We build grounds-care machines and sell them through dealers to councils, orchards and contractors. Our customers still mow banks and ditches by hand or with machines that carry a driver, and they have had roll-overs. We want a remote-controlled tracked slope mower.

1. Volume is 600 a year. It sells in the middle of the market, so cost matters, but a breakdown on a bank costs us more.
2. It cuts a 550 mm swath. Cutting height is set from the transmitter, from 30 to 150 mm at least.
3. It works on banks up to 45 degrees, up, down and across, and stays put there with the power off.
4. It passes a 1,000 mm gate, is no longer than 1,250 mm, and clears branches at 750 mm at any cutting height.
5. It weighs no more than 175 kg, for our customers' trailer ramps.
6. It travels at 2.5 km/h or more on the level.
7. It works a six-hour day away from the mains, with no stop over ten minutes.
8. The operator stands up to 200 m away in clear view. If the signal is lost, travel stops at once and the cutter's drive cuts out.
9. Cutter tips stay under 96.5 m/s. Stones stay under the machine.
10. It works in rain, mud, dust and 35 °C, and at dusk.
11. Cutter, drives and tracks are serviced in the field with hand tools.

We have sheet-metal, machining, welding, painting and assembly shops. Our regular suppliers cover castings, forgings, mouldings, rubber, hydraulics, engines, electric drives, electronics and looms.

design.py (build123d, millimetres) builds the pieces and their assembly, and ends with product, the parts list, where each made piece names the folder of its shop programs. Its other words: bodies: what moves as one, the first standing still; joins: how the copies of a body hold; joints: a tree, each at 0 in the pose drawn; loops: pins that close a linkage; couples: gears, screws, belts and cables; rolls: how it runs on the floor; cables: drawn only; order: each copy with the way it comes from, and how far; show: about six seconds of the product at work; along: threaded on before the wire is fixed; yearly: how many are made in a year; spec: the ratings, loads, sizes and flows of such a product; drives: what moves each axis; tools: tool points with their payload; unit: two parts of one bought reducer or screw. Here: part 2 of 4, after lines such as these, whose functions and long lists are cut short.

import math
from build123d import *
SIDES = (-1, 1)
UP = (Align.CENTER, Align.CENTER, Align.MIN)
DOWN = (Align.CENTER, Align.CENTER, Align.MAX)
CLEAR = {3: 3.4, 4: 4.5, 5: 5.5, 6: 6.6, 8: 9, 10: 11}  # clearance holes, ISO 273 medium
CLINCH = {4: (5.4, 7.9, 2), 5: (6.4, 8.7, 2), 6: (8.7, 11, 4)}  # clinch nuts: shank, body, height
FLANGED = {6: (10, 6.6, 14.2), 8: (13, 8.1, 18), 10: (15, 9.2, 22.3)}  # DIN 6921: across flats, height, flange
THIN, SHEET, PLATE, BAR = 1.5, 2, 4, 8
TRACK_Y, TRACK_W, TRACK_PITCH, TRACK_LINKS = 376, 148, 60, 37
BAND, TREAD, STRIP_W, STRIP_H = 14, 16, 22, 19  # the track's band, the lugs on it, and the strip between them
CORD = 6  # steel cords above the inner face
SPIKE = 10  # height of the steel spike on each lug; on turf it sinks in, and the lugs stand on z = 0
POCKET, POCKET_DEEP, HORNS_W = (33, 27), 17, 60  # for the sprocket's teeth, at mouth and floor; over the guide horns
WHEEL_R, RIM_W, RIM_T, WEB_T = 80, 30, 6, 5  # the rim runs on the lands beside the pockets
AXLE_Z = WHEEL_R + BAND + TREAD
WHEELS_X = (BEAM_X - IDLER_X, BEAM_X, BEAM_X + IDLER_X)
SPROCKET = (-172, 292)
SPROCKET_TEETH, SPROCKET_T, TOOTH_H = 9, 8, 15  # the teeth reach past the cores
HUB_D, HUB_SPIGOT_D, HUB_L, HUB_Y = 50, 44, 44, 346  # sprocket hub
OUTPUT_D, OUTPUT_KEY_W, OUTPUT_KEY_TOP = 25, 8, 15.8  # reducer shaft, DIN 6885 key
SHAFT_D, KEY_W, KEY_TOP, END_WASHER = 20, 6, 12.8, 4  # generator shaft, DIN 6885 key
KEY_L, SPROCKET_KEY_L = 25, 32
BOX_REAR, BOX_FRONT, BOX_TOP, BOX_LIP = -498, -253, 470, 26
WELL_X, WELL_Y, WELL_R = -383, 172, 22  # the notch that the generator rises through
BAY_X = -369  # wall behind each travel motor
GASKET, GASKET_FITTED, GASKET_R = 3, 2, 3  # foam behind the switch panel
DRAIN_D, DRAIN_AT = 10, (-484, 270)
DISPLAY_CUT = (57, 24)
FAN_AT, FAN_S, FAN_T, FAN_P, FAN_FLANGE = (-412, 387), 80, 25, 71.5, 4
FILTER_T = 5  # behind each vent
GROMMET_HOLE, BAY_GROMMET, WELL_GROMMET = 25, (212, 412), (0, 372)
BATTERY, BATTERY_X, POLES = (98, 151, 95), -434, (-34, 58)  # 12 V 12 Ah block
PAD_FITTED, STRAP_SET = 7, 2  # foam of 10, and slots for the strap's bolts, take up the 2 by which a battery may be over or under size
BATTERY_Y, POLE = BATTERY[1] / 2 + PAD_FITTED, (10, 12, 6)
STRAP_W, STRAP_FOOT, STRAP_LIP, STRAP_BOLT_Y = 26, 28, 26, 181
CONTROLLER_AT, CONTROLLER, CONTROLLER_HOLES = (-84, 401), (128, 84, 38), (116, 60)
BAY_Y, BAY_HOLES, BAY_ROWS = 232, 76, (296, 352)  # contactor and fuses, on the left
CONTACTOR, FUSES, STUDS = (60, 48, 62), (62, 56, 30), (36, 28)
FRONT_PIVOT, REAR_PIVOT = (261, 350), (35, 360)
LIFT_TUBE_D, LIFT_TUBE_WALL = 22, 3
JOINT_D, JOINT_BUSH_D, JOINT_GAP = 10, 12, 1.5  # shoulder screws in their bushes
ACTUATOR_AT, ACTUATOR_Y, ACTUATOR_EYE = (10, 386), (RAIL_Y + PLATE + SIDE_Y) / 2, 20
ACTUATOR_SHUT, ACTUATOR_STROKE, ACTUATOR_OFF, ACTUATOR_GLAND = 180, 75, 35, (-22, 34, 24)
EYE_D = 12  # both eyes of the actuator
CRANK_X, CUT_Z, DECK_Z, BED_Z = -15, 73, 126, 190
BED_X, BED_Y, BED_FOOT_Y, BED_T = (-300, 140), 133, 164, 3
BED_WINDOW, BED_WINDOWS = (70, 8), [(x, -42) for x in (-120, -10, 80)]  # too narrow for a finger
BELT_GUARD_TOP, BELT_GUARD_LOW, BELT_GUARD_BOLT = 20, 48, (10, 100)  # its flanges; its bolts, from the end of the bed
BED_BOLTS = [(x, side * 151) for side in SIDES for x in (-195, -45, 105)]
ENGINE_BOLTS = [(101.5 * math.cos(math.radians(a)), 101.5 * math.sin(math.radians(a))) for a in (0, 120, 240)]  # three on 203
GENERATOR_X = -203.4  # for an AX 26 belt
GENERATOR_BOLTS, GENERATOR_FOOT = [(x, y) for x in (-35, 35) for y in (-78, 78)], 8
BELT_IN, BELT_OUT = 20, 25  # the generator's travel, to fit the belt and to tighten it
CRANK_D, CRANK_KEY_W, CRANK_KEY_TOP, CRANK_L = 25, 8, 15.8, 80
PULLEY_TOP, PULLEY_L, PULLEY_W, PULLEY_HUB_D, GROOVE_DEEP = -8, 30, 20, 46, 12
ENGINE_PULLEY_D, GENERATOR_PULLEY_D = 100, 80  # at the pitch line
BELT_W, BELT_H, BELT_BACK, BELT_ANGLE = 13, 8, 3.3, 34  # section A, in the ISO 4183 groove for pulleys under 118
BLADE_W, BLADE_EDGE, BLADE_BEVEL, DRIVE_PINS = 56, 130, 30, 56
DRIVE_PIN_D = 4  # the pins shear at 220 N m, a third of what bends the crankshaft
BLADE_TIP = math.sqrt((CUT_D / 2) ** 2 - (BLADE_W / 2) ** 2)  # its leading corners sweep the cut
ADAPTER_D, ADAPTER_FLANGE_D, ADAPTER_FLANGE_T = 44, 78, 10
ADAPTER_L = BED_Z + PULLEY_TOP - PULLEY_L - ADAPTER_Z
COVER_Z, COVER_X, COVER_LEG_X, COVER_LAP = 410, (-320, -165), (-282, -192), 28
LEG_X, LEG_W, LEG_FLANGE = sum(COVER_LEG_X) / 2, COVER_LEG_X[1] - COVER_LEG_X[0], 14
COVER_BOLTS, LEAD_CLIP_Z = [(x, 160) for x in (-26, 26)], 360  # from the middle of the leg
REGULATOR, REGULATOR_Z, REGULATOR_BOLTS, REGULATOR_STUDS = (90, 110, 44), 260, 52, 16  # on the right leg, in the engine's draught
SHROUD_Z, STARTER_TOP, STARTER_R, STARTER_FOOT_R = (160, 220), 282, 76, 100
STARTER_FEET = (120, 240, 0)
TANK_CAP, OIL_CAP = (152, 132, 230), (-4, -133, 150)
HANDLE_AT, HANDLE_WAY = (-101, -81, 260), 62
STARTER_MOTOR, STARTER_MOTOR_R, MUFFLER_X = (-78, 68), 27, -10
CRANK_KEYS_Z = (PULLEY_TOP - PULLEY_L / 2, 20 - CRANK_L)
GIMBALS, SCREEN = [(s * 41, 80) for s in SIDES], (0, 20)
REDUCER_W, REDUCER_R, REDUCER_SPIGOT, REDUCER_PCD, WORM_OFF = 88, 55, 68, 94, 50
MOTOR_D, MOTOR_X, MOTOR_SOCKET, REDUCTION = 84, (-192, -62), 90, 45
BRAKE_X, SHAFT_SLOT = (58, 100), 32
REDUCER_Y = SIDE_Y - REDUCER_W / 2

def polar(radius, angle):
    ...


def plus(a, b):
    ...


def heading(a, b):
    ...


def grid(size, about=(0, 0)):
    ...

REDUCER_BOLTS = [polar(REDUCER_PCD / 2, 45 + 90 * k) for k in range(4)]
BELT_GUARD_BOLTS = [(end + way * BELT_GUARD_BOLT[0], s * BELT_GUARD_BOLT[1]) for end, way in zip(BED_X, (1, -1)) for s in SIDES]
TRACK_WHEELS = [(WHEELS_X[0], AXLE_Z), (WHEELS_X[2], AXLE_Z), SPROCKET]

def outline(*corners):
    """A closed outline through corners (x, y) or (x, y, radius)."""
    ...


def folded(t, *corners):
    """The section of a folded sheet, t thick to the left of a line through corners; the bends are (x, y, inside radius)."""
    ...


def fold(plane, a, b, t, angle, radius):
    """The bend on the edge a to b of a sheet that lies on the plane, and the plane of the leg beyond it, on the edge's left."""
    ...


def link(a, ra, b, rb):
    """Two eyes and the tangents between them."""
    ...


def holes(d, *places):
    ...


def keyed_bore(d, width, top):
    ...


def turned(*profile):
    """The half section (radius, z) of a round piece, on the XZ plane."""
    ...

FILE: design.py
def make_engine_bed():
    """Its origin is on the face that the engine stands on."""
    low, wall, travel = DECK_Z - BED_Z, BED_Y - BED_T, BELT_IN + BELT_OUT
    with BuildPart() as bed:
        with BuildSketch(Plane.YZ.offset(BED_X[0])):
            add(folded(BED_T, (-BED_FOOT_Y, low), (-wall, low, BED_T), (-wall, -BED_T, BED_T), (wall, -BED_T, BED_T), (wall, low, BED_T), (BED_FOOT_Y, low)))
        extrude(amount=BED_X[1] - BED_X[0])
        with BuildSketch():
            Circle(32)
            add(holes(CLEAR[8], *ENGINE_BOLTS, *BED_BOLTS))
            add(holes(CLINCH[6][0], *BELT_GUARD_BOLTS))
            with Locations((GENERATOR_X + (BELT_IN - BELT_OUT) / 2, 0)):
                SlotCenterToCenter(travel, 32)
                with Locations(*GENERATOR_BOLTS):
                    SlotCenterToCenter(travel, CLEAR[8])  # they set the belt
        extrude(amount=low, mode=Mode.SUBTRACT)
        with BuildSketch(Plane.XZ):
            add(holes(CLINCH[6][0], *[(LEG_X + x, z - BED_Z) for x, z in COVER_BOLTS]))
            with Locations(*BED_WINDOWS):
                SlotOverall(*BED_WINDOW)  # the belt's heat leaves here
        extrude(amount=BED_Y, both=True, mode=Mode.SUBTRACT)
    return bed.part


def make_belt_guard():
    """It closes one end of the bed, and the corners where no deck lies under it. Its origin is on the bed's top edge; x points into the bed."""
    low, out, half = DECK_Z - BED_Z + 1 + THIN, -THIN, BED_Y - BED_T - 1
    with BuildPart() as guard:
        with BuildSketch(Plane.XZ):
            add(folded(THIN, (BELT_GUARD_LOW, low), (out, low, THIN), (out, 0, THIN), (BELT_GUARD_TOP, 0)))
        extrude(amount=half, both=True)
        with BuildSketch(Plane.XY.offset(low)):  # the lower flange follows the deck's rim, and clears an engine bolt
            add(outline((BELT_GUARD_LOW, 8 - half), (BELT_GUARD_TOP, -40, 40), (BELT_GUARD_TOP, 40, 40), (BELT_GUARD_LOW, half - 8)))
        extrude(amount=-THIN, mode=Mode.SUBTRACT)
        extrude(holes(CLEAR[6], *[(BELT_GUARD_BOLT[0], s * BELT_GUARD_BOLT[1]) for s in SIDES]), amount=THIN, mode=Mode.SUBTRACT)
    return guard.part


def make_generator_cover():
    """Its origin is on the top face."""
    (rear, front), half = COVER_X, BED_Y + 2 * SHEET
    edge = half - 3 * SHEET
    with BuildPart() as cover:
        with BuildSketch(Plane.YZ.offset(COVER_LEG_X[0])):
            add(folded(SHEET, (half, -COVER_LAP), (half, 0, SHEET), (-half, 0, SHEET), (-half, -COVER_LAP)))
        extrude(amount=LEG_W)
        extrude(outline((rear, -edge, 25), (front + 18, -edge, 5), (front + 18, -118, 5), (front, -100, 25), (front, 100, 25), (front + 18, 118, 5), (front + 18, edge, 5), (rear, edge, 25)), amount=-SHEET)
    return cover.part


def make_cover_leg():
    """A channel, stiff enough not to shake with the engine; its tongue reaches up inside the cover. y is up, z outward."""
    half, low, lap = LEG_W / 2, COVER_BOLTS[0][1] - 12, COVER_Z - COVER_LAP - SHEET
    with BuildPart() as leg:
        with BuildSketch(Plane.XZ.offset(-low)):
            add(folded(SHEET, (-half, LEG_FLANGE), (-half, 0, SHEET), (half, 0, SHEET), (half, LEG_FLANGE)))
        extrude(amount=low - lap)
        with Locations((0, lap, 0)):
            Box(LEG_W - 8 * SHEET, COVER_LAP - 2 * SHEET, SHEET, align=(Align.CENTER, Align.MIN, Align.MIN))
        with BuildSketch():
            add(holes(CLEAR[6] + 0.4, *COVER_BOLTS))
            add(holes(CLEAR[6], *[(s * REGULATOR_BOLTS / 2, REGULATOR_Z) for s in SIDES]))
            add(holes(CLEAR[5], (0, LEAD_CLIP_Z)))
        extrude(amount=SHEET, mode=Mode.SUBTRACT)
    return leg.part


def pulley(pitch_d, bore, key_w, key_top):
    """One groove for an A belt (ISO 4183); the hub points up."""
    rim, middle, hub = pitch_d / 2 + BELT_BACK, PULLEY_W / 2, PULLEY_HUB_D / 2
    floor = BELT_W / 2 - GROOVE_DEEP * math.tan(math.radians(BELT_ANGLE / 2))
    with BuildPart() as part:
        revolve(turned((bore / 2 + 0.5, 0), (rim - 0.5, 0), (rim, 0.5), (rim, middle - BELT_W / 2), (rim - GROOVE_DEEP, middle - floor), (rim - GROOVE_DEEP, middle + floor),
                       (rim, middle + BELT_W / 2), (rim, PULLEY_W - 0.5), (rim - 0.5, PULLEY_W), (hub, PULLEY_W), (hub, PULLEY_L - 1), (hub - 1, PULLEY_L),
                       (bore / 2 + 0.5, PULLEY_L), (bore / 2, PULLEY_L - 0.5), (bore / 2, 0.5)), Axis.Z)
        extrude(keyed_bore(bore, key_w, key_top), amount=PULLEY_L, mode=Mode.SUBTRACT)
    return part.part


def make_engine_pulley():
    return pulley(ENGINE_PULLEY_D, CRANK_D, CRANK_KEY_W, CRANK_KEY_TOP)


def make_generator_pulley():
    return pulley(GENERATOR_PULLEY_D, SHAFT_D, KEY_W, KEY_TOP)


def make_blade_adapter():
    bore, flange, hub = CRANK_D / 2, ADAPTER_FLANGE_D / 2, ADAPTER_D / 2
    with BuildPart() as adapter:
        revolve(turned((bore + 0.5, 0), (flange - 1, 0), (flange, 1), (flange, ADAPTER_FLANGE_T), (hub, ADAPTER_FLANGE_T, 2), (hub, ADAPTER_L - 1), (hub - 1, ADAPTER_L),
                       (bore + 0.5, ADAPTER_L), (bore, ADAPTER_L - 0.5), (bore, 0.5)), Axis.Z)
        extrude(keyed_bore(CRANK_D, CRANK_KEY_W, CRANK_KEY_TOP), amount=ADAPTER_L, mode=Mode.SUBTRACT)
        extrude(holes(DRIVE_PIN_D, *[(s * DRIVE_PINS / 2, 0) for s in SIDES]), amount=ADAPTER_FLANGE_T, mode=Mode.SUBTRACT)
    return adapter.part


def blade_blank():
    """The blade as cut and bent: flat, so that speed doesn't bend it, with a wing at each end that lifts the grass."""
    half = BLADE_W / 2
    with BuildPart() as blank:
        Box(2 * BLADE_TIP, BLADE_W, PLATE, align=UP)
        for s in SIDES:
            bend, wing = fold(Plane.XY, (s * (BLADE_TIP - 90), s * half), (s * (BLADE_TIP - 4), s * half), PLATE, 25, 12)
            add(bend)
            with BuildSketch(wing):
                add(outline((0, 0), (86, 0), (84, 20, 4), (8, 20, 4)))
            extrude(amount=PLATE)
        with BuildSketch():
            Circle(5.15)
            add(holes(DRIVE_PIN_D + 0.4, *[(s * DRIVE_PINS / 2, 0) for s in SIDES]))
        extrude(amount=PLATE, mode=Mode.SUBTRACT)
    return blank.part


def make_blade():
    run = PLATE / math.tan(math.radians(BLADE_BEVEL))
    with BuildPart() as blade:
        add(blade_blank())
        for s in SIDES:  # it turns clockwise from above
            with BuildSketch(Plane((s * (BLADE_TIP - BLADE_EDGE), -s * BLADE_W / 2, 0), (0, s, 0), (s, 0, 0))):
                add(outline((0, 0), (run, PLATE), (0, PLATE)))
            extrude(amount=BLADE_EDGE, mode=Mode.SUBTRACT)
    return blade.part


# Bought: tracks and travel drives
def make_track():
    """Rubber track with steel cores, laid round its wheels; y = 0 is its middle."""
    half, cord = TRACK_W / 2, WHEEL_R + CORD
    at = lambda centre, way: plus(centre, polar(cord, way - 90))
    loop = TRACK_WHEELS[2:] + TRACK_WHEELS[:2]
    with BuildLine(Plane.XZ) as line:
        runs = []
        for before, wheel, after in zip(loop[-1:] + loop[:-1], loop, loop[1:] + loop[:1]):
            came, goes = heading(before, wheel), heading(wheel, after)
            ThreePointArc(at(wheel, came), at(wheel, came + (goes - came) % 360 / 2), at(wheel, goes))
            Line(at(wheel, goes), at(after, goes))
            runs += [(wheel, came, (goes - came) % 360, 0), (wheel, goes, 0, math.dist(wheel, after))]
    lengths = [math.radians(turn) * cord + long for _, _, turn, long in runs]

    def link_at(count):
        """x along the track, z outward, on the inner face, so many links from the sprocket's first tooth."""
        rest = count % TRACK_LINKS * sum(lengths) / TRACK_LINKS
        for (wheel, way, turn, long), length in zip(runs, lengths):
            if rest <= length:
                way += turn * rest / length
                (x, z), out, ahead = plus(plus(wheel, polar(long * rest / length, way)), polar(WHEEL_R, way - 90)), polar(1, way - 90), polar(1, way)
                return Plane((x, 0, z), (ahead[0], 0, ahead[1]), (out[0], 0, out[1])).location
            rest -= length

    crown = outline((5, 16), (-7, 16), (-7, 29), (-17, 32), (-17, 42), (-4, 45), (1, 52), (0, 68), (12, 68), (12, 52), (5, 37))
    with BuildPart() as lug:
        loft([Plane.XY.offset(BAND - 6) * offset(crown, 5.5, kind=Kind.INTERSECTION, mode=Mode.PRIVATE), Plane.XY.offset(BAND + TREAD) * crown], ruled=True)
        with Locations((-5, 36, BAND + TREAD)):
            Cone(4, 1.5, SPIKE, align=UP)
    with BuildPart() as horns:
        extrude(Plane.XZ * outline((-13, 3), (-5, -22), (5, -22), (13, 3)), amount=HORNS_W / 2, both=True)
        Box(30, RIM_W + 4, 60, mode=Mode.SUBTRACT)
    with BuildPart() as pocket:  # between the cores; mud leaves through the crossed slits in its skin
        mouth, floor = POCKET[0] / 2, POCKET[1] / 2
        extrude(Plane.XZ * outline((-mouth, -6), (mouth, -6), (mouth, 0), (floor, POCKET_DEEP), (-floor, POCKET_DEEP), (-mouth, 0)), amount=SPROCKET_T / 2 + 2.5, both=True)
        with Locations(*[Pos(0, 0, POCKET_DEEP) * Rot(0, 0, s * 25) for s in SIDES]):
            Box(POCKET[1] - 2, 1.5, 10)
    start = link_at(0)
    side = [(half, 0), (half, BAND - 5), (half - 16, BAND), (STRIP_W / 2 + 1, BAND), (STRIP_W / 2, STRIP_H)]
    with BuildPart() as track:
        sweep(start * Plane.YZ.location * outline(*side, *[(-y, z) for y, z in side[::-1]]), line.wire())
        add([link_at(k + shift) * Rot(0, 0, turn) * lug.part for k in range(TRACK_LINKS) for shift, turn in ((0.25, 0), (0.75, 180))])
        add([link_at(k + 0.5) * horns.part for k in range(TRACK_LINKS)])
        add([link_at(k) * pocket.part for k in range(TRACK_LINKS)], mode=Mode.SUBTRACT)
        split(bisect_by=Plane.XY)  # the spikes under the machine are sunk in the turf, and not drawn
    return track.part


def make_reducer_case():
    """About its output axis z; the worm lies along x at y = WORM_OFF."""
    worm = Plane((0, WORM_OFF, 0), (0, 1, 0), (1, 0, 0))
    with BuildPart() as case:
        extrude(outline((-50, 0), (50, 0), (50, WORM_OFF + 34, 14), (-50, WORM_OFF + 34, 14)), amount=34, both=True)
        with Locations((0, WORM_OFF + 34, 0)):
            with GridLocations(14, 1, 5, 1):
                Box(8, 12, 68, mode=Mode.SUBTRACT)  # between the cooling ribs
        Cylinder(REDUCER_R, REDUCER_W)
        Cylinder(REDUCER_SPIGOT / 2, REDUCER_W + 6)
        with Locations(worm.offset(MOTOR_X[1])):
            Cylinder(MOTOR_D / 2, 8, align=UP)
            Cylinder(26, BRAKE_X[0] - MOTOR_X[1], align=UP)
        Cylinder(WORM_OFF - 6, 30, mode=Mode.SUBTRACT)
        Cylinder(15.05, 2 * REDUCER_W, mode=Mode.SUBTRACT)
        with Locations(worm):
            Cylinder(13, 70, mode=Mode.SUBTRACT)
            Cylinder(6.05, 2 * REDUCER_W, mode=Mode.SUBTRACT)
        with Locations(*[(x, y, s * REDUCER_W / 2) for x, y in REDUCER_BOLTS for s in SIDES]):
            Cylinder(4, 36, mode=Mode.SUBTRACT)
    return case.part


def make_reducer_output():
    """Worm wheel and output shaft, which points along z."""
    step, end, r, wheel = HUB_Y - REDUCER_Y, HUB_Y + HUB_L - 1 - REDUCER_Y, OUTPUT_D / 2 - 0.01, WORM_OFF - 10.5
    with BuildPart() as output:
        revolve(turned((0, -40), (15, -40), (15, -12), (wheel, -12), (wheel, 12), (15, 12), (15, step), (r, step), (r, end - 1), (r - 1, end), (0, end)), Axis.Z)
        add(keyway(OUTPUT_D, OUTPUT_KEY_W, 4, step + HUB_L / 2, SPROCKET_KEY_L), mode=Mode.SUBTRACT)
        with Locations((0, 0, end)):
            Cylinder(4, 24, align=DOWN, mode=Mode.SUBTRACT)
    return output.part


def keyway(d, width, deep, z, length=KEY_L):
    with BuildPart() as way:
        with BuildSketch(Plane((d / 2 - deep, 0, z), (0, 0, 1), (1, 0, 0))):
            SlotOverall(length, width)
        extrude(amount=width)
    return way.part


def make_motor_case():
    """Along z, from its rear end to its flange."""
    r, long = MOTOR_D / 2, MOTOR_X[1] - MOTOR_X[0]
    with BuildPart() as case:
        revolve(turned((0, 0), (r, 0, 5), (r, 22), (r - 1, 22), (r - 1, long - 12), (r, long - 12), (r, long), (6.05, long), (6.05, long - 10), (28, long - 10), (28, 12),
                       (6.05, 12), (6.05, 4), (0, 4)), Axis.Z)
        with Locations((0, r, MOTOR_SOCKET)):
            Box(22, 26, 26, align=UP)  # socket of the leads, open to the rear
    return case.part


def make_motor_armature():
    """Commutator, armature, worm and brake disc on one shaft."""
    worm, disc = -MOTOR_X[0], BRAKE_X[0] - MOTOR_X[0] + 6
    with BuildPart() as armature:
        revolve(turned((0, 5), (6, 5), (6, 15), (15, 15), (15, 32), (27, 36), (27, 116), (6, 120), (6, worm - 24), (10, worm - 22), (10, worm + 22), (6, worm + 24),
                       (6, disc), (31, disc), (31, disc + 6), (0, disc + 6)), Axis.Z)
    return armature.part


def make_travel_brake():
    """Along z, from its flange on the reducer; springs close it, a coil opens it."""
    r, long = MOTOR_D / 2, BRAKE_X[1] - BRAKE_X[0]
    with BuildPart() as brake:
        revolve(turned((6.05, 0), (r, 0), (r, long, 3), (0, long), (0, 12.1), (32, 12.1), (32, 5.9), (6.05, 5.9)), Axis.Z)
        with Locations((0, r, long / 2)):
            Box(12, 10, 14)  # socket of the lead
    return brake.part


# Bought: lift actuators, along z from the rear pin, the motor at +y
def make_actuator_housing():
    with BuildPart() as housing:
        with BuildSketch(Plane.XY.offset(14)):
            add(link((0, 0), 17, (0, ACTUATOR_OFF), 19))
        extrude(amount=28)
        fillet(housing.edges().group_by(Axis.Z)[0], 3)
        with BuildSketch(Plane.YZ):
            SlotCenterPoint((0, 6), (0, 12), ACTUATOR_EYE)
            Circle(EYE_D / 2, mode=Mode.SUBTRACT)
        extrude(amount=ACTUATOR_EYE / 2, both=True)
        with BuildSketch(Plane.XY.offset(42)):
            RectangleRounded(30, 30, 11)
        extrude(amount=102)
        with Locations((0, 0, 144)):
            Cylinder(16, 8, align=UP)  # wiper
        with Locations(Plane(ACTUATOR_GLAND, (0, 1, 0), (1, 0, 0))):
            Cylinder(5.5, 8, align=UP)  # gland
        with BuildSketch(Plane.XY.offset(22)):
            add(link((0, 0), 18, (0, ACTUATOR_OFF), 20))
            add(link((0, 0), 16.5, (0, ACTUATOR_OFF), 18.5), mode=Mode.SUBTRACT)
        extrude(amount=0.6, mode=Mode.SUBTRACT)  # seam of the gear cover
        with Locations(*[Plane((s * 16, 9, 36), (0, 1, 0), (s, 0, 0)) for s in SIDES], Plane((0, ACTUATOR_OFF + 17.5, 32), (1, 0, 0), (0, 1, 0))):
            Cylinder(3, 2.6, align=UP)  # screw heads
            with Locations((0, 0, 2.6)):
                Cylinder(1.3, 2, mode=Mode.SUBTRACT)
        with Locations((0, 0, 44)):
            Cylinder(ACTUATOR_EYE / 2 + 0.1, 110, align=UP, mode=Mode.SUBTRACT)
    return housing.part


def make_actuator_motor():
    with BuildPart() as motor:
        revolve(turned((0, 0), (19, 0), (19, 10), (18.5, 10), (18.5, 64), (19, 64), (19, 72, 3), (7, 72), (7, 75), (0, 75)), Axis.Z)
    return motor.part


def make_actuator_rod():
    """Its origin is on its pin."""
    with BuildPart() as rod:
        with Locations((0, 0, ACTUATOR_EYE / 2)):
            Cylinder(ACTUATOR_EYE / 2, ACTUATOR_SHUT - 35, align=DOWN)
        chamfer(rod.edges().group_by(Axis.Z)[-1], 2)
        extrude(Plane.YZ * holes(EYE_D, (0, 0)), amount=ACTUATOR_EYE, both=True, mode=Mode.SUBTRACT)
    return rod.part


# Bought: engine; its origin is on the crankshaft, in the mounting face
def make_engine_block():
    with BuildPart() as block:
        with BuildSketch():
            Circle(92)
            add(holes(30, *ENGINE_BOLTS))
        extrude(amount=24)
        with Locations((0, 0, 24)):
            Cylinder(88, SHROUD_Z[0] - 24, align=UP)
        with Locations((135, 0, 96)):
            Box(110, 76, 84)  # cylinder and head
            with GridLocations(10, 1, 8, 1):
                Box(3, 108, 112)
        with BuildSketch(Plane.YZ.offset(190)):
            with Locations((0, 96)):
                RectangleRounded(74, 80, 14)  # valve cover
        extrude(amount=20, taper=10)
        with Locations((*STARTER_MOTOR, 50)):
            Cylinder(STARTER_MOTOR_R, SHROUD_Z[0] - 50, align=UP)
        with Locations((*OIL_CAP[:2], 8)):
            Cylinder(13, OIL_CAP[2] - 8, align=UP)  # oil filler
            with Locations((0, 26, 0)):
                Box(20, 52, 26, align=UP)
        with Locations((145, -70, 110), (125, 80, 112), (MUFFLER_X, 88, 90)):
            Box(40, 60, 36)  # carburettor, tank bracket and exhaust flange
        for room in (make_fuel_tank(), make_air_filter(), make_muffler()):
            add(room, mode=Mode.SUBTRACT)
        Cylinder(15.05, SHROUD_Z[0], align=UP, mode=Mode.SUBTRACT)
        extrude(holes(8, *ENGINE_BOLTS), amount=20, mode=Mode.SUBTRACT)
    return block.part


def make_crankshaft():
    """With the flywheel and its fan."""
    r, top = CRANK_D / 2 - 0.01, SHROUD_Z[0]
    with BuildPart() as crank:
        revolve(turned((0, -CRANK_L), (r - 1, -CRANK_L), (r, 1 - CRANK_L), (r, PULLEY_TOP), (15, PULLEY_TOP), (15, top + 2), (80, top + 2), (80, top + 32), (28, top + 32),
                       (28, top + 78), (0, top + 78)), Axis.Z)
        with Locations((0, 0, top + 32)):
            with PolarLocations(62, 12):
                Box(34, 2, 20, rotation=(0, 0, 25), align=UP)
        for z in CRANK_KEYS_Z:
            add(keyway(CRANK_D, CRANK_KEY_W, 4, z), mode=Mode.SUBTRACT)
        with Locations((0, 0, -CRANK_L)):
            Cylinder(5, 30, align=UP, mode=Mode.SUBTRACT)
    return crank.part


def shroud_plan(inset):
    half = [(-114 + inset, -110 + inset, 30), (40, -110 + inset, 200), (214 - inset, -80 + inset, 24 - inset)]
    return outline(*half, *[(x, -y, r) for x, y, r in half[::-1]])


def make_engine_shroud():
    low, top = SHROUD_Z
    with BuildPart() as shroud:
        extrude(Plane.XY.offset(low) * shroud_plan(0), amount=top - low)
        fillet(shroud.edges().group_by(Axis.Z)[-1], 9)
        extrude(Plane.XY.offset(top) * outline((40, -86), (204, -52, 8), (204, 52, 8), (40, 86)), amount=8, taper=40)  # raised panel
        extrude(Plane.XY.offset(top + 8) * outline((112, -58), (186, 0), (112, 58), (166, 0)), amount=-3, mode=Mode.SUBTRACT)  # its chevrons
        extrude(Plane.XY.offset(top + 8) * outline((108, -36), (150, 0), (108, 36), (136, 0)), amount=-2, mode=Mode.SUBTRACT)
        with BuildSketch(Plane.XY.offset(top)):
            with Locations(*[(94 + 11 * k, side * (86 - 2 * k)) for side in SIDES for k in range(3)]):
                SlotOverall(14, 4, rotation=90)
        extrude(amount=-4, mode=Mode.SUBTRACT)
        for s in SIDES:  # scoops beside the raised panel
            extrude(Plane.XY.offset(top) * outline((152, s * 68), (172, s * 66, 1.5), (164, s * 76), (166, s * 69)), amount=-2, mode=Mode.SUBTRACT)
        with Locations((0, 0, top)):
            Cylinder(STARTER_FOOT_R + 7, 10, align=UP, mode=Mode.SUBTRACT)  # seat of the recoil starter
        with Locations((0, 0, low)):
            Cylinder(84, top - low, align=UP, mode=Mode.SUBTRACT)
    return shroud.part


def make_recoil_starter():
    low = SHROUD_Z[1]
    with BuildSketch() as grille:
        with Locations((50, 0)):
            with GridLocations(1, 8.5, 1, 13):
                Rectangle(70, 4.6)
        Circle(66, mode=Mode.INTERSECT)
        Circle(38, mode=Mode.SUBTRACT)
        add(outline((9, 0), plus((9, 0), polar(140, -60)), plus((9, 0), polar(140, 60))), mode=Mode.INTERSECT)
    with BuildPart() as starter:
        revolve(turned((0, STARTER_TOP - 1), (30, STARTER_TOP - 1), (30, STARTER_TOP + 1), (34, STARTER_TOP + 1), (35, STARTER_TOP), (STARTER_R, STARTER_TOP, 6),
                       (STARTER_FOOT_R, low + 5), (STARTER_FOOT_R + 6, low + 5), (STARTER_FOOT_R + 6, low), (STARTER_FOOT_R - 2, low), (STARTER_R - 3, STARTER_TOP - 4),
                       (0, STARTER_TOP - 4)), Axis.Z)
        with BuildSketch(Plane.XY.offset(STARTER_TOP)):
            with PolarLocations(0, 3):
                add(grille.sketch)
        extrude(amount=-4, mode=Mode.SUBTRACT)
        for z in (low + 20, low + 41):
            with Locations(*[Rot(0, 0, foot + 60 + 14 * k) * Pos(90, 0, z) for foot in STARTER_FEET for k in range(-3, 4)]):
                Box(36, 16, 18, mode=Mode.SUBTRACT)  # side windows
        with Locations(*[Rot(0, 0, a) * Pos(STARTER_FOOT_R - 2, 0, low + 5) for a in STARTER_FEET]):
            Cylinder(7, 40, align=UP, mode=Mode.SUBTRACT)
            Cylinder(8, 6, align=UP)
        with Locations(Pos(*HANDLE_AT) * Rot(0, 0, HANDLE_WAY) * Pos(8, -30, 0)):
            Box(24, 16, 22, align=(Align.CENTER, Align.MAX, Align.CENTER))  # the rope's eye
            with Locations((0, -6, 0)):
                Box(62, 14, 22, align=(Align.MIN, Align.MAX, Align.CENTER))
        add(Location(HANDLE_AT, (0, 0, HANDLE_WAY)) * make_starter_handle(), mode=Mode.SUBTRACT)
    return starter.part


def make_starter_nut():
    with BuildPart() as nut:
        Cylinder(6.5, 1.5, align=UP)
        with BuildSketch():
            RegularPolygon(5, 6, major_radius=False)
        extrude(amount=7)
    return nut.part


def make_starter_handle():
    with BuildPart() as handle:
        with BuildSketch():
            add(outline((-50, 10, 4), (-50, -6, 4), (-4, -12, 10), (1, -30), (15, -30), (20, -12, 10), (50, -6, 4), (50, 10, 4)))
        extrude(amount=10, both=True)
        chamfer(handle.edges().group_by(Axis.Z)[-1] + handle.edges().group_by(Axis.Z)[0], 2)
        with Locations((0, 2, 10)):
            Box(84, 5, 3, mode=Mode.SUBTRACT)
    return handle.part


def make_fuel_tank():
    with BuildPart() as tank:
        extrude(Plane.XY.offset(78) * outline((72, 110, 16), (220, 84, 18), (220, 166, 40), (72, 166, 24)), amount=TANK_CAP[2] - 78)
        fillet(tank.edges().group_by(Axis.Z)[-1] + tank.edges().group_by(Axis.Z)[0], 12)
    return tank.part


def make_fuel_cap():
    with BuildPart() as cap:
        Cylinder(14, 7, align=UP)
        with BuildSketch(Plane.XY.offset(7)):
            Circle(19)
            with PolarLocations(23, 8):
                Circle(6.5, mode=Mode.SUBTRACT)
        extrude(amount=12)
        with Locations((0, 0, 19)):
            Cone(15, 11, 3, align=UP)
    return cap.part


def make_oil_cap():
    with BuildPart() as cap:
        revolve(turned((0, 0), (14, 0), (14, 4), (22, 4), (22, 16, 2), (18, 16), (18, 13), (0, 13)), Axis.Z)
        with Locations((0, 0, 13)):
            Box(36, 5, 4, align=UP)
            with PolarLocations(13, 6, 30):
                Box(10, 2, 2, align=UP)  # ribs
        with Locations((0, 0, 4)):
            with PolarLocations(23, 16):
                Cylinder(2, 12, align=UP, mode=Mode.SUBTRACT)  # grip
    return cap.part


def make_air_filter():
    with BuildPart() as box:
        extrude(Plane.XY.offset(96) * outline((90, -160, 8), (216, -160, 8), (216, -90, 8), (90, -112, 8)), amount=99)
        fillet(box.edges().group_by(Axis.Z)[-1], 6)
        extrude(Plane.XY.offset(150) * outline((87, -163, 10), (219, -163, 10), (219, -140, 10), (87, -140, 10)), amount=5)  # the lid's rim
    return box.part


def make_muffler():
    with BuildPart() as muffler:
        with Locations((MUFFLER_X, 131, 90)):
            Box(104, 56, 110)
        fillet(muffler.edges(), 14)
        with Locations((MUFFLER_X, 159, 90)):
            with GridLocations(14, 1, 5, 1):
                Box(6, 6, 60, mode=Mode.SUBTRACT)  # in its heat shield
    return muffler.part


def make_generator_case():
    with BuildPart() as case:
        with BuildSketch():
            RectangleRounded(96, 182, 12)
            add(holes(CLEAR[8], *GENERATOR_BOLTS), mode=Mode.SUBTRACT)
        extrude(amount=GENERATOR_FOOT)
        revolve(turned((0, 0), (54, 0), (54, 20), (64, 26), (64, 130), (58, 150, 6), (0, 150)), Axis.Z)
        with Locations((0, 0, 78)):
            with PolarLocations(64, 16):
                Box(6, 8, 80, mode=Mode.SUBTRACT)  # cooling slots
        with Locations((0, 0, 150)):
            Box(30, 40, 16, align=UP)  # socket
        with Locations((0, 0, 24)):
            Cylinder(42, 112, align=UP, mode=Mode.SUBTRACT)
        Cylinder(12.55, 144, align=UP, mode=Mode.SUBTRACT)
    return case.part


def make_generator_rotor():
    r, end = SHAFT_D / 2 - 0.01, PULLEY_TOP - PULLEY_L + 1
    with BuildPart() as rotor:
        revolve(turned((0, end), (r - 1, end), (r, end + 1), (r, PULLEY_TOP), (12.5, PULLEY_TOP), (12.5, 24.1), (16, 24.1), (16, 28), (41, 28), (41, 132),
                       (16, 132), (16, 135.9), (12.5, 135.9), (12.5, 143), (0, 143)), Axis.Z)
        add(keyway(SHAFT_D, KEY_W, 3.5, PULLEY_TOP - 14), mode=Mode.SUBTRACT)
        with Locations((0, 0, end)):
            Cylinder(4, 24, align=UP, mode=Mode.SUBTRACT)
    return rotor.part


def make_belt():
    low = BELT_W / 2 - BELT_H * math.tan(math.radians(BELT_ANGLE / 2))
    path = link((0, 0), ENGINE_PULLEY_D / 2, (GENERATOR_X, 0), GENERATOR_PULLEY_D / 2).wire()
    with BuildPart() as belt:
        with BuildSketch(Plane.XZ):
            with Locations((ENGINE_PULLEY_D / 2 + BELT_BACK, 0)):
                add(outline((0, -BELT_W / 2), (0, BELT_W / 2), (-BELT_H, low), (-BELT_H, -low)))
        sweep(path=path)
    return belt.part


# Bought: electrics; what hangs on a wall stands on z = 0
def make_battery():
    with BuildPart() as battery:
        Box(*BATTERY, align=UP)
        fillet(battery.edges().filter_by(Axis.Z) + battery.edges().group_by(Axis.Z)[-1], 3)
        with Locations(*[(POLES[0], s * POLES[1], BATTERY[2]) for s in SIDES]):
            Box(*POLE, align=UP)  # terminals
    return battery.part

def make_terminal_boot():
    """It grips the terminal; the lead leaves along y."""
    with BuildPart() as boot:
        Box(POLE[0] + 6, POLE[1] + 6, POLE[2] + 5, align=UP)
        fillet(boot.edges().filter_by(Axis.Z) + boot.edges().group_by(Axis.Z)[-1], 3)
        Box(POLE[0] - 0.4, POLE[1], POLE[2] + 3, align=UP, mode=Mode.SUBTRACT)
        Box(8.4, POLE[1], POLE[2] + 3, align=(Align.CENTER, Align.MIN, Align.MIN), mode=Mode.SUBTRACT)
    return boot.part


def make_battery_pad():
    """Foam tape, as the strap squeezes it; its ends are turned down and grip one battery."""
    high = BATTERY[2] + PAD_FITTED
    with BuildPart() as pad:
        with BuildSketch(Plane.YZ):
            add(outline((-BATTERY_Y, high - STRAP_LIP), (BATTERY_Y, high - STRAP_LIP), (BATTERY_Y, high, SHEET), (-BATTERY_Y, high, SHEET)))
            Rectangle(BATTERY[1] - 0.4, BATTERY[2] - 0.2, align=(Align.CENTER, Align.MIN), mode=Mode.SUBTRACT)
        extrude(amount=(STRAP_W - 1) / 2, both=True)
    return pad.part


def make_controller():
    long, wide, high = CONTROLLER
    with BuildPart() as controller:
        with BuildSketch():
            RectangleRounded(long, wide, 4)
            add(holes(CLEAR[4], *grid(CONTROLLER_HOLES)), mode=Mode.SUBTRACT)
        extrude(amount=4)
        Box(long - 26, wide - 4, high, align=UP)
        with Locations((22, 8, high)):
            with GridLocations(7, 1, 7, 1):
                Box(3.5, 54, 16, mode=Mode.SUBTRACT)  # fins
        with Locations((0, 12 - wide / 2, high)):
            with GridLocations(16, 1, 6, 1):
                Box(11, 11, 6, align=UP)  # terminals: battery, left motor, right motor
        with Locations((-40, 0, high), (-24, 0, high), (-32, 25, high)):
            Box(10, 8, 6, align=UP)  # sockets: both brakes, receiver
    return controller.part


def make_receiver():
    with BuildPart() as receiver:
        Box(26, 46, 14, align=UP)
        fillet(receiver.edges().filter_by(Axis.Z), 3)
        with Locations((0, 17, 14)):
            Box(22, 8, 12, mode=Mode.SUBTRACT)  # servo sockets
    return receiver.part


def make_aerial():
    """A short rounded post on an M10 stud, through which its lead runs; it stands out along z."""
    with BuildPart() as aerial:
        revolve(turned((0, -13), (4.4, -13), (5, -12.4), (5, 0), (8, 0), (8, 6), (6, 32, 5), (0, 32)), Axis.Z)
    return aerial.part


def eared_unit(size):
    """A block on a plate with two ears, with four terminal studs on top."""
    with BuildPart() as unit:
        with BuildSketch():
            SlotCenterToCenter(BAY_HOLES, 14)
            add(holes(CLEAR[4], *[(s * BAY_HOLES / 2, 0) for s in SIDES]), mode=Mode.SUBTRACT)
        extrude(amount=4)
        with BuildSketch():
            RectangleRounded(*size[:2], 4)
        extrude(amount=size[2])
        extrude(Plane.XY.offset(size[2]) * holes(8, *grid(STUDS)), amount=8)
    return unit.part


def make_contactor():
    return eared_unit(CONTACTOR)


def make_main_fuse():
    return eared_unit(FUSES)


def make_regulator():
    """Potted in its heat sink; y is up, where the studs of the three phases, plus and minus stand."""
    wide, long, high = REGULATOR
    with BuildPart() as regulator:
        Box(wide, long, high, align=UP)
        with Locations((0, 0, high)):
            with GridLocations(wide / 10, 1, 9, 1):
                Box(6, long, high - 18, align=DOWN, mode=Mode.SUBTRACT)  # between the fins
        with BuildSketch(Plane((0, long / 2, 10), (1, 0, 0), (0, 1, 0))):
            with GridLocations(REGULATOR_STUDS, 1, 5, 1):
                Circle(4)
        extrude(amount=8)
        extrude(holes(6, *[(s * REGULATOR_BOLTS / 2, 0) for s in SIDES]), amount=12, mode=Mode.SUBTRACT)
    return regulator.part


def make_vent_filter():
    """A foam mat in a frame with the fan's holes; its middle is open for the aerial's nut, or covered by the fan's hub."""
    with BuildPart() as mat:
        with BuildSketch():
            RectangleRounded(FAN_S, FAN_S, 3.5)
            add(holes(4.3, *grid((FAN_P, FAN_P))), mode=Mode.SUBTRACT)
            Circle(10, mode=Mode.SUBTRACT)
        extrude(amount=FILTER_T)
    return mat.part


def make_fan_frame():
    with BuildPart() as frame:
        with BuildSketch(Plane.XY, Plane.XY.offset(FAN_T - FAN_FLANGE)):
            RectangleRounded(FAN_S, FAN_S, 3.5)
        extrude(amount=FAN_FLANGE)
        extrude(holes(8.2, *grid((FAN_P, FAN_P))), amount=FAN_T)  # closed corners
        Cylinder(FAN_S / 2 - 0.2, FAN_T, align=UP)
        Cylinder(FAN_S / 2 - 1.8, FAN_T, align=UP, mode=Mode.SUBTRACT)
        Cylinder(17.5, 3, align=UP)
        with PolarLocations(28, 4):
            Box(22, 4, 3, align=UP)
        extrude(holes(4.3, *grid((FAN_P, FAN_P))), amount=FAN_T, mode=Mode.SUBTRACT)
        Cylinder(1.5, 16, align=UP)
    return frame.part


def make_fan_rotor():
    with BuildPart() as rotor:
        with Locations((0, 0, 14)):
            Cylinder(17.5, 21)
            with PolarLocations(26.5, 7):
                Box(19, 22, 1.2, rotation=(45, 0, 0))
        Cylinder(1.55, 17, align=UP, mode=Mode.SUBTRACT)
    return rotor.part


def make_display():
    with BuildPart() as display:
        with BuildSketch():
            RectangleRounded(DISPLAY_CUT[0] + 5, DISPLAY_CUT[1] + 5, 2)
        extrude(amount=2)
        with Locations((0, 0, 2)):
            Box(DISPLAY_CUT[0] - 6, DISPLAY_CUT[1] - 6, 1, mode=Mode.SUBTRACT)
        Box(*DISPLAY_CUT, 20, align=DOWN)
        for s in SIDES:  # catches
            edge = s * DISPLAY_CUT[0] / 2
            extrude(Plane.XZ * outline((edge, -SHEET), (edge + s * 0.7, -SHEET), (edge, -9)), amount=4, both=True)
            with Locations((edge - s * 2, 0, -SHEET)):
                Box(1.6, DISPLAY_CUT[1], 16, align=DOWN, mode=Mode.SUBTRACT)
    return display.part


def make_lamp_body():
    """It stands on z = 0, on a foot tapped M8, and shines along x."""
    with BuildPart() as lamp:
        with BuildSketch(Plane.YZ.offset(-13)):
            with Locations((0, 31)):
                RectangleRounded(72, 46, 12)
        extrude(amount=28)
        for deep, thick, rim in ((11, 3, 3), (14, 1, 5)):  # the lens's seat, and the bezel over it
            with BuildSketch(Plane.YZ.offset(deep)):
                with Locations((0, 31)):
                    RectangleRounded(72 - 2 * rim, 46 - 2 * rim, 12 - rim)
            extrude(amount=thick, mode=Mode.SUBTRACT)
        with Locations((-13, 0, 31)):
            with GridLocations(1, 8, 1, 7):
                Box(10, 4, 34, mode=Mode.SUBTRACT)  # between the fins
        Box(20, 26, 8, align=UP)
        Cylinder(4, 14, align=UP, mode=Mode.SUBTRACT)
    return lamp.part


def make_lamp_lens():
    with BuildPart() as lens:
        with BuildSketch(Plane.YZ.offset(11)):
            with Locations((0, 31)):
                RectangleRounded(66, 40, 9)
        extrude(amount=3)
    return lens.part


def make_tube_plug():
    r, shank = LIFT_TUBE_D / 2, LIFT_TUBE_D / 2 - LIFT_TUBE_WALL + 0.04
    with BuildPart() as plug:
        revolve(turned((0, 2), (r, 2, 1.5), (r, 0), (shank, 0), (shank, -11), (shank - 1, -12), (6, -12), (6, 0), (0, 0)), Axis.Z)
    return plug.part


def make_grommet(leads):
    """The panel lies under z = 0; the skin is pierced for each lead."""
    r, bore, flange = GROMMET_HOLE / 2, 9.5, 15.5
    with BuildPart() as grommet:
        revolve(turned((bore, 2), (flange, 2, 1), (flange, 0), (r, 0), (r, -SHEET), (flange, -SHEET), (flange, -SHEET - 2, 1), (bore, -SHEET - 2)), Axis.Z)
        with BuildSketch(Plane.XY.offset(2)):
            Circle(bore)
            for d, *at in leads.values():
                add(holes(d, tuple(at)), mode=Mode.SUBTRACT)
        extrude(amount=-0.8)
    return grommet.part


def make_push_in_grommet(hole, panel):
    r, bore, flange, lip = hole / 2, hole / 2 - 2, hole / 2 + 2, 0.7
    with BuildPart() as grommet:
        revolve(turned((bore, 2), (flange, 2, 1), (flange, 0), (r, 0), (r, -panel), (r + lip, -panel), (r - lip, -panel - 2), (bore, -panel - 2)), Axis.Z)
    return grommet.part


def make_drain_valve():
    """A push-in grommet with a beak, whose lips part for water from inside only."""
    bore = DRAIN_D / 2 - 2
    with BuildPart() as valve:
        add(make_push_in_grommet(DRAIN_D, SHEET))
        revolve(turned((bore, 2), (bore + 1.5, 2), (1.5, 10), (0, 10), (0, 9)), Axis.Z)
    return valve.part


# Bought: transmitter; x across its face, y up from where it stands, z out of its face
def make_transmitter_case():
    half = [(68, 0, 8), (79, 52, 40), (79, 122, 16), (58, 140, 14)]
    plan = outline(*half, *[(-x, y, r) for x, y, r in half[::-1]])
    with BuildPart() as case:
        extrude(plan, amount=-46)
        fillet(case.edges().group_by(Axis.Z)[0] + case.edges().group_by(Axis.Z)[-1], 7)
        with BuildSketch(Plane.XY.offset(-22)):
            add(plan)
            offset(amount=-0.6, mode=Mode.SUBTRACT)
        extrude(amount=-0.6, mode=Mode.SUBTRACT)  # seam of the two shells
        with BuildSketch(Plane((0, 139, -24), (1, 0, 0), (0, 1, 0))):
            RectangleRounded(62, 32, 5)  # aerial hump
        extrude(amount=19, taper=12)
        with BuildSketch(Plane.XY.offset(-12.5)):
            with Locations((0, 150)):
                SlotOverall(44, 9)  # window of its lamps
        extrude(amount=6, mode=Mode.SUBTRACT)
        with BuildSketch():
            with Locations(SCREEN):
                RectangleRounded(104, 38, 4)
            with Locations((0, 84)):
                RectangleRounded(30, 66, 5)
        extrude(amount=3)
        extrude(Plane.XY.offset(3) * outline((-12, 102, 3), (-12, 76, 3), (0, 70, 3), (12, 76, 3), (12, 102, 3)), amount=1.5)  # plate of the strap's eye
        with BuildSketch(Plane.XY.offset(3)):
            with Locations((0, 60)):
                SlotOverall(13, 6)  # power button
        extrude(amount=1.5)
        for s in SIDES:  # the switches stand in recesses
            extrude(outline((s * 30, 131, 2), (s * 35, 113, 2), (s * 69, 110, 2), (s * 66, 122, 6), (s * 54, 131, 6)), amount=-1, mode=Mode.SUBTRACT)
        with Locations(*GIMBALS):
            Cone(22, 29, 7, align=DOWN, mode=Mode.SUBTRACT)
        with Locations(*[(s * 68, y, 0) for s in SIDES for y in (16, 26, 36)]):
            Box(26, 2, 16, mode=Mode.SUBTRACT)  # grip grooves
        extrude(Plane.YZ.offset(68) * holes(9, (34, -31)), amount=12, mode=Mode.SUBTRACT)  # charging socket
    return case.part


def make_transmitter_gimbal():
    with BuildPart() as gimbal:
        revolve(turned((0, -7), (21.5, -7), (21.5, -3), (18, -3), (16, -5), (8, -1), (2, 0), (2, 12), (4.2, 13), (4.2, 28), (0, 28)), Axis.Z)
    return gimbal.part


def make_transmitter_screen():
    with BuildPart() as screen:
        with BuildSketch():
            Rectangle(62, 30)
        extrude(amount=0.6)
    return screen.part


def make_transmitter_keys():
    with BuildPart() as keys:
        with BuildSketch():
            RectangleRounded(13, 32, 3)
        extrude(amount=0.6)
        with GridLocations(1, 10, 1, 3):
            Cylinder(4.3, 2.5, align=UP)
    return keys.part


def make_transmitter_knob():
    with BuildPart() as knob:
        Cylinder(4.5, 13, align=UP)
        chamfer(knob.edges().group_by(Axis.Z)[-1], 1)
    return knob.part


def make_transmitter_toggle():
    with BuildPart() as toggle:
        revolve(turned((0, 0), (5, 0), (5, 2), (3, 2), (3, 6), (1.2, 6), (1.8, 19), (0, 19)), Axis.Z)
    return toggle.part


def make_transmitter_handle():
    with BuildPart() as handle:
        with BuildLine() as path:
            FilletPolyline((-44, 0, 0), (-44, 0, -12), (-44, 48, -16), (44, 48, -16), (44, 0, -12), (44, 0, 0), radius=8)
        with BuildSketch(Plane((-44, 0, 0))):
            Circle(2.2)
        sweep(path=path.wire())
    return handle.part


# Bought: standard parts
def hexagon(flats, z0, z1):
    with BuildPart() as part:
        with BuildSketch(Plane.XY.offset(z0)):
            RegularPolygon(flats / 2, 6, major_radius=False)
        extrude(amount=z1 - z0)
    return part.part


def shank(d, length):
    with BuildPart() as part:
        Cylinder(d / 2, length, align=DOWN)
        chamfer(part.edges().group_by(Axis.Z)[0], 0.6)
    return part.part


def make_flange_bolt(d, length):
    flats, high, flange = FLANGED[d]
    with BuildPart() as bolt:
        revolve(turned((0, 0), (flange / 2, 0), (flange / 2, 1.2), (flats / 2 - 0.5, 2.5), (0, 2.5)), Axis.Z)
        add([hexagon(flats, 0, high), shank(d, length)])
    return bolt.part


def make_flange_nut():
    flats, _, flange = FLANGED[8]
    with BuildPart() as nut:
        revolve(turned((0, 0), (flange / 2, 0), (flange / 2, 1.2), (flats / 2 - 0.5, 2.5), (0, 2.5)), Axis.Z)
        add(hexagon(flats, 0, 8))
        Hole(4)
    return nut.part


def make_nut(d, flats, high, collar=0):
    with BuildPart() as nut:
        add(hexagon(flats, 0, high))
        if collar:
            Cylinder(flats / 2 - 0.5, high + collar, align=UP)
        Hole(d / 2)
    return nut.part


def make_screw(d, length, head, high, socket=0):
    """Pan, button and cap screws."""
    with BuildPart() as screw:
        Cylinder(head / 2, high, align=UP)
        fillet(screw.edges().group_by(Axis.Z)[-1], min(high * 0.6, 0.8 if high >= d else high))
        add(shank(d, length))
        if socket:
            add(hexagon(socket, high * 0.4, high), mode=Mode.SUBTRACT)
        else:
            with Locations(Pos(0, 0, high), Pos(0, 0, high) * Rot(0, 0, 90)):
                Box(head / 2, d / 5, high, mode=Mode.SUBTRACT)
    return screw.part


def make_shoulder_screw():
    with BuildPart() as screw:
        revolve(turned((0, -13), (3.3, -13), (4, -12.3), (4, 0), (JOINT_D / 2 - 0.02, 0), (JOINT_D / 2 - 0.02, 10), (8, 10), (8, 16.4), (7.4, 17), (0, 17)), Axis.Z)
        add(hexagon(5, 12.8, 17), mode=Mode.SUBTRACT)
    return screw.part


def make_ring(bore, outside, high):
    """Washers, ring nuts, bearing rings and standoffs."""
    with BuildPart() as ring:
        Cylinder(outside / 2, high, align=UP)
        Hole(bore / 2)
    return ring.part


def make_bush(bore, outside, length, flange):
    """The flange, 1 thick, seats on z = 0."""
    with BuildPart() as bush:
        revolve(turned((bore / 2 + 0.02, 1), (flange / 2, 1), (flange / 2, 0), (outside / 2, 0), (outside / 2, 1.8 - length), (outside / 2 - 0.4, 1 - length), (bore / 2 + 0.02, 1 - length)), Axis.Z)
    return bush.part


def make_clinch_nut(d):
    stem, body, high = CLINCH[d]
    with BuildPart() as nut:
        Cylinder(body / 2, high, align=UP)
        Cylinder(stem / 2, 0.9, align=DOWN)
        Hole(d / 2)
    return nut.part


def make_key(width, high, length=KEY_L):
    with BuildPart() as key:
        with BuildSketch():
            SlotOverall(length, width)
        extrude(amount=high)
    return key.part


def make_rod(d, length):
    with BuildPart() as rod:
        Cylinder(d / 2, length, align=DOWN)
        chamfer(rod.edges().filter_by(GeomType.CIRCLE), 0.6)
    return rod.part


def make_spring_pin():
    r, long = DRIVE_PIN_D / 2, PLATE + ADAPTER_FLANGE_T
    with BuildPart() as pin:
        Cylinder(r, long, align=UP)
        chamfer(pin.edges().filter_by(GeomType.CIRCLE), 0.25)
        Hole(r - 0.5)
        Box(0.5, r, long, align=(Align.CENTER, Align.MIN, Align.MIN), mode=Mode.SUBTRACT)
    return pin.part


# Bought: units to their makers' data sheets
P_CLIP_D = 15  # diameter of the cable, pipe or hose that it holds
P_CLIP_W = 12  # width of the steel band
P_CLIP_T = 0.8  # thickness of the band
P_CLIP_LINER = 1.5  # thickness of the rubber under the band
P_CLIP_BEND = 1.5  # inner radius of the upper leg's bend
P_CLIP_HOLE = 5.3  # screw hole
P_CLIP_HX = 14.5  # from the bundle's axis to the screw
P_CLIP_END = 20.5  # from the bundle's axis to the legs' end
P_CLIP_RUN = 6.74  # straight rubber on the lower leg
P_CLIP_ARC = 293  # how far the rubber goes round the loop
P_CLIP_WIDE = 14.4  # width over the rubber


def make_p_clip_band():
    r, b = P_CLIP_D / 2 + P_CLIP_LINER + P_CLIP_T / 2, P_CLIP_BEND + P_CLIP_T / 2  # to the middle of the band: the loop, the upper leg's bend
    zl, zu = r + P_CLIP_T / 2, 1.5 * P_CLIP_T + 0.2
    fall = math.asin((zl - zu - b) / (r + b))
    xb = (r + b) * math.cos(fall)
    deg = math.degrees(fall)
    with BuildPart() as band:
        with BuildLine(Plane.XZ) as path:
            Line((P_CLIP_END, P_CLIP_T / 2), (0, P_CLIP_T / 2))
            CenterArc((0, zl), r, -90, -270 - deg)
            CenterArc((xb, zu + b), b, 180 - deg, 90 + deg)
            Line((xb, zu), (P_CLIP_END, zu))
        with BuildSketch(Plane(origin=(P_CLIP_END, 0, P_CLIP_T / 2), x_dir=(0, 1, 0), z_dir=(-1, 0, 0))):
            Rectangle(P_CLIP_W, P_CLIP_T)
        sweep(path=path.line)
        with Locations((P_CLIP_HX, 0)):
            Cylinder(P_CLIP_HOLE / 2, 10, mode=Mode.SUBTRACT)
        fillet(band.edges().filter_by(Axis.Z).group_by(Axis.X)[-1], 0.4 * P_CLIP_W)  # the legs' rounded ends
    return band.part


def make_p_clip_liner():
    r = P_CLIP_D / 2 + P_CLIP_LINER  # the band's inside
    zl = r + P_CLIP_T
    with BuildPart() as liner:
        with BuildSketch(Plane.YZ) as channel:  # a channel that grips the band's edges
            with Locations((0, (P_CLIP_T + P_CLIP_LINER - 0.8) / 2)):
                Rectangle(P_CLIP_WIDE, P_CLIP_T + P_CLIP_LINER + 0.8)
            with Locations((0, P_CLIP_T / 2)):
                Rectangle(P_CLIP_W + 0.1, P_CLIP_T + 0.1, mode=Mode.SUBTRACT)
            with Locations((0, -0.5)):
                Rectangle(P_CLIP_W - 4, 1.2, mode=Mode.SUBTRACT)
        extrude(amount=P_CLIP_RUN)
        revolve(channel.sketch, axis=Axis((0, 0, zl), (0, 1, 0)), revolution_arc=P_CLIP_ARC)
        split(bisect_by=Plane.XY)  # the screw presses the lips flat on the face below
    return liner.part


INTERNAL_CIRCLIP_T = 1.75  # ring thickness
INTERNAL_CIRCLIP_LUG = 6.4  # height of the lugs, across the ring
INTERNAL_CIRCLIP_B = 4.4  # ring's width opposite the gap
INTERNAL_CIRCLIP_HOLE = 2.5  # plier holes
INTERNAL_CIRCLIP_GROOVE = 49.5  # groove diameter
INTERNAL_CIRCLIP_GAP = 7.3  # gap between the lugs, fitted


def make_internal_circlip_ring():
    outer = INTERNAL_CIRCLIP_GROOVE / 2  # it presses on the groove's floor
    reach, across = outer - INTERNAL_CIRCLIP_LUG + INTERNAL_CIRCLIP_HOLE, INTERNAL_CIRCLIP_GAP / 2 + INTERNAL_CIRCLIP_HOLE  # a plier hole from the middle of the ring, and of the gap
    turn = math.asin(across / reach)
    with BuildPart() as ring:
        with BuildSketch() as flat:
            Circle(outer + INTERNAL_CIRCLIP_B)
            with Locations((0, -0.2 * INTERNAL_CIRCLIP_B)):
                Circle(outer - 0.8 * INTERNAL_CIRCLIP_B, mode=Mode.SUBTRACT)  # off centre: the ring thins towards its lugs
            with Locations(Location((0, 0, 0), (0, 0, math.degrees(turn)))):
                with Locations((-INTERNAL_CIRCLIP_GAP / 4, -outer)):
                    Rectangle(2 * INTERNAL_CIRCLIP_HOLE + INTERNAL_CIRCLIP_GAP / 2, 2 * INTERNAL_CIRCLIP_LUG)
            mirror(about=Plane.YZ)
            Circle(outer, mode=Mode.INTERSECT)
            Rectangle(INTERNAL_CIRCLIP_GAP, 2 * outer, align=(Align.CENTER, Align.MAX), mode=Mode.SUBTRACT)
            fillet(flat.vertices(), 0.2 * INTERNAL_CIRCLIP_B)
            with Locations(*[(side * across, -reach * math.cos(turn)) for side in (-1, 1)]):
                Circle(INTERNAL_CIRCLIP_HOLE / 2, mode=Mode.SUBTRACT)  # for the pliers
        extrude(amount=INTERNAL_CIRCLIP_T)
    return ring.part


SELECTOR_SWITCH_CAP = 40  # diameter of the mushroom
SELECTOR_SWITCH_BEZEL = 60  # diameter of the yellow collar
SELECTOR_SWITCH_RIM = 9  # bezel height above the panel
SELECTOR_SWITCH_FACE = 23  # diameter of the turning part in the bezel
SELECTOR_SWITCH_TALL = 25  # highest point above the panel, struck in as drawn; released it stands 4 further out
SELECTOR_SWITCH_PANEL = 2  # panel thickness that the nut is drawn for
SELECTOR_SWITCH_BLOCKS = 2  # contact blocks: one in the middle, or two left and right of it
SELECTOR_SWITCH_DEPTH = 45  # depth behind the panel's front, without wires


def make_selector_switch_head():
    with BuildPart() as head:
        with Locations((0, 0, SELECTOR_SWITCH_RIM / 2)):
            Cylinder(SELECTOR_SWITCH_BEZEL / 2, SELECTOR_SWITCH_RIM)
        chamfer(head.edges().group_by(Axis.Z)[-1], 1.5)
        with Locations((0, 0, -8)):
            Cylinder(11, 16)  # M22 barrel through the panel
        with Locations((0, 11.5, -0.4 * SELECTOR_SWITCH_PANEL)):
            Box(3, 2.4, 0.8 * SELECTOR_SWITCH_PANEL)  # lug that sits in the hole's notch
        with Locations((0, 0, SELECTOR_SWITCH_RIM / 2 + 1)):
            Cylinder(SELECTOR_SWITCH_FACE / 2 + 0.15, SELECTOR_SWITCH_RIM - 2, mode=Mode.SUBTRACT)  # pocket for the turning part
        with Locations((0, 0, -9)):
            Cylinder(8, 14, mode=Mode.SUBTRACT)
    return head.part


def make_selector_switch_nut():
    with BuildPart() as nut:
        with Locations((0, 0, -SELECTOR_SWITCH_PANEL - 2.5)):
            Cylinder(14.3, 5)
            Cylinder(11, 5, mode=Mode.SUBTRACT)
            with PolarLocations(14.6, 12):
                Cylinder(1.2, 5, mode=Mode.SUBTRACT)  # grips for the ring spanner
    return nut.part


def make_selector_switch_handle():
    """A mushroom, struck to stop and turned to release."""
    stem, cap, under = SELECTOR_SWITCH_FACE / 2, SELECTOR_SWITCH_CAP / 2, SELECTOR_SWITCH_RIM + 1
    with BuildPart() as handle:
        revolve(turned((0, 2), (stem, 2), (stem, under), (cap, under), (cap, SELECTOR_SWITCH_TALL, 8), (0, SELECTOR_SWITCH_TALL)), Axis.Z)
    return handle.part


def make_selector_switch_contacts():
    deep = SELECTOR_SWITCH_DEPTH - 20
    with BuildPart() as block:
        with Locations((0, 0, -16)):
            Box(30, 34, 8)  # carrier, clamped on the barrel
        with Locations((0, 0, -14)):
            Cylinder(11.05, 4, mode=Mode.SUBTRACT)
        with Locations((0, 0, -20 - deep / 2)):
            with GridLocations(20, 1, SELECTOR_SWITCH_BLOCKS, 1):  # three places, 10 apart; of two blocks the middle stays free
                Box(9.8, 40, deep)
        with Locations((0, 0, -SELECTOR_SWITCH_DEPTH)):
            with GridLocations(20, 30, SELECTOR_SWITCH_BLOCKS, 2):
                Cylinder(3.3, 8, mode=Mode.SUBTRACT)
        with Locations((0, 0, -SELECTOR_SWITCH_DEPTH + 3)):
            with GridLocations(20, 30, SELECTOR_SWITCH_BLOCKS, 2):
                Cylinder(2.9, 2)  # terminal screws
                with Locations((0, 0, -1)):
                    Box(5, 0.8, 1.2, mode=Mode.SUBTRACT)
        with Locations((0, 0, -SELECTOR_SWITCH_DEPTH + 8)):
            with GridLocations(20, 40, SELECTOR_SWITCH_BLOCKS, 2):
                Box(5, 8, 4, mode=Mode.SUBTRACT)  # wire entries
    return block.part


PANEL_PUSH_BUTTON_BARREL = 19  # barrel thread, major diameter
PANEL_PUSH_BUTTON_HEAD = 22  # head diameter
PANEL_PUSH_BUTTON_HEAD_H = 2  # head height
PANEL_PUSH_BUTTON_BUTTON = 14.5  # button diameter
PANEL_PUSH_BUTTON_RAISE = 0.3  # how far the button stands above the head
PANEL_PUSH_BUTTON_TRAVEL = 2.5  # button travel
PANEL_PUSH_BUTTON_THREAD_L = 16  # threaded length behind the panel's front
PANEL_PUSH_BUTTON_DEPTH = 30  # depth behind the panel's front, without the tabs
PANEL_PUSH_BUTTON_TABS = [[-4.75, 0], [0, 0], [4.75, 0]]  # tabs' places, x and y
PANEL_PUSH_BUTTON_TAB_L = 7  # tab length
PANEL_PUSH_BUTTON_NUT = 22  # nut across flats
PANEL_PUSH_BUTTON_PANEL = 2  # panel thickness for which the nut is drawn
PANEL_PUSH_BUTTON_RING = []  # diameter of the light ring, on lit sizes


def make_panel_push_button_body():
    with BuildPart() as body:
        with Locations((0, 0, PANEL_PUSH_BUTTON_HEAD_H / 2)):
            Cylinder(PANEL_PUSH_BUTTON_HEAD / 2, PANEL_PUSH_BUTTON_HEAD_H)
        chamfer(body.edges().sort_by(Axis.Z)[-1], 0.8)
        with Locations((0, 0, -PANEL_PUSH_BUTTON_THREAD_L / 2)):
            Cylinder(PANEL_PUSH_BUTTON_BARREL / 2, PANEL_PUSH_BUTTON_THREAD_L)
        with Locations((0, 0, -PANEL_PUSH_BUTTON_DEPTH / 2)):
            Cylinder(PANEL_PUSH_BUTTON_BARREL / 2 - 1, PANEL_PUSH_BUTTON_DEPTH)  # plastic switch block
        with Locations(*[(x, y, -PANEL_PUSH_BUTTON_DEPTH - PANEL_PUSH_BUTTON_TAB_L / 2) for x, y in PANEL_PUSH_BUTTON_TABS]):
            Box(0.5, 2.2 if PANEL_PUSH_BUTTON_BARREL < 14 else 2.8, PANEL_PUSH_BUTTON_TAB_L)
        with Locations(*[Location((x, y, -PANEL_PUSH_BUTTON_DEPTH - PANEL_PUSH_BUTTON_TAB_L + 2), (0, 90, 0)) for x, y in PANEL_PUSH_BUTTON_TABS]):
            Cylinder(0.6, 1, mode=Mode.SUBTRACT)
        for ring in PANEL_PUSH_BUTTON_RING:  # light ring round the button
            with Locations((0, 0, PANEL_PUSH_BUTTON_HEAD_H)):
                Cylinder(ring / 2, 0.5, mode=Mode.SUBTRACT)
        with Locations((0, 0, PANEL_PUSH_BUTTON_HEAD_H - 2.6 - PANEL_PUSH_BUTTON_TRAVEL)):
            Cylinder(PANEL_PUSH_BUTTON_BUTTON / 2 + 0.1, 9, align=(Align.CENTER, Align.CENTER, Align.MIN), mode=Mode.SUBTRACT)
    return body.part


def make_panel_push_button_button():
    with BuildPart() as button:
        with Locations((0, 0, PANEL_PUSH_BUTTON_HEAD_H - 2.5)):
            Cylinder(PANEL_PUSH_BUTTON_BUTTON / 2, 2.5 + PANEL_PUSH_BUTTON_RAISE, align=(Align.CENTER, Align.CENTER, Align.MIN))
        fillet(button.edges().sort_by(Axis.Z)[-1], 0.25)
    return button.part


def make_panel_push_button_nut():
    with BuildPart() as nut:
        with BuildSketch(Plane.XY.offset(-PANEL_PUSH_BUTTON_PANEL)):
            RegularPolygon(PANEL_PUSH_BUTTON_NUT / 2, 6, major_radius=False)
            Circle(PANEL_PUSH_BUTTON_BARREL / 2 + 0.04, mode=Mode.SUBTRACT)
        extrude(amount=-3)
    return nut.part


# Placing
def aim(at, z, x=(1, 0, 0)):
    return Plane(at, x, z).location


def upright(at, inner, t):
    """A plate drawn in x and z, on each side, with its inner face so far from the middle."""
    return [aim((at[0], y, at[1]), (0, -1, 0)) for y in (-inner, inner + t)]


def outward(y, *places, x=(1, 0, 0)):
    return [aim((at[0], s * y, at[1]), (0, s, 0), x) for at in places for s in SIDES]


def inward(y, *places):
    return [aim((at[0], s * y, at[1]), (0, -s, 0)) for at in places for s in SIDES]


def rearward(x, *places):
    return [aim((x, y, z), (-1, 0, 0), (0, -1, 0)) for y, z in places]


def forward(x, *places):
    return [aim((x, y, z), (1, 0, 0), (0, 1, 0)) for y, z in places]


def upward(z, *places):
    return [Pos(x, y, z) for x, y in places]


def downward(z, *places):
    return [aim((x, y, z), (0, 0, -1)) for x, y in places]


def ribs(x, t, y, z, way=1):
    """A plate across the machine on each side, from x to x + t, drawn outward (1) or inward (-1) from y and up from z."""
    return [aim((x + t * (s * way < 0), s * y, z), (s * way, 0, 0), (0, s * way, 0)) for s in SIDES]


def across(x, y):
    return [(x, s * y) for s in SIDES]


def on_deck(places, x=0):
    return [plus((CRANK_X + x, 0), p) for p in places]


def each(piece, *places):
    return [place * piece for row in places for place in row]


AXLES = [(x, AXLE_Z) for x in WHEELS_X]
IDLERS = [AXLES[0], AXLES[2]]
PIVOTS = [FRONT_PIVOT, REAR_PIVOT]
WORM_Z = SPROCKET[1] + WORM_OFF
PANEL_X, WALL_X, BAY_IN = BOX_REAR - GASKET_FITTED - SHEET, WELL_X - SHEET, BAY_X - SHEET
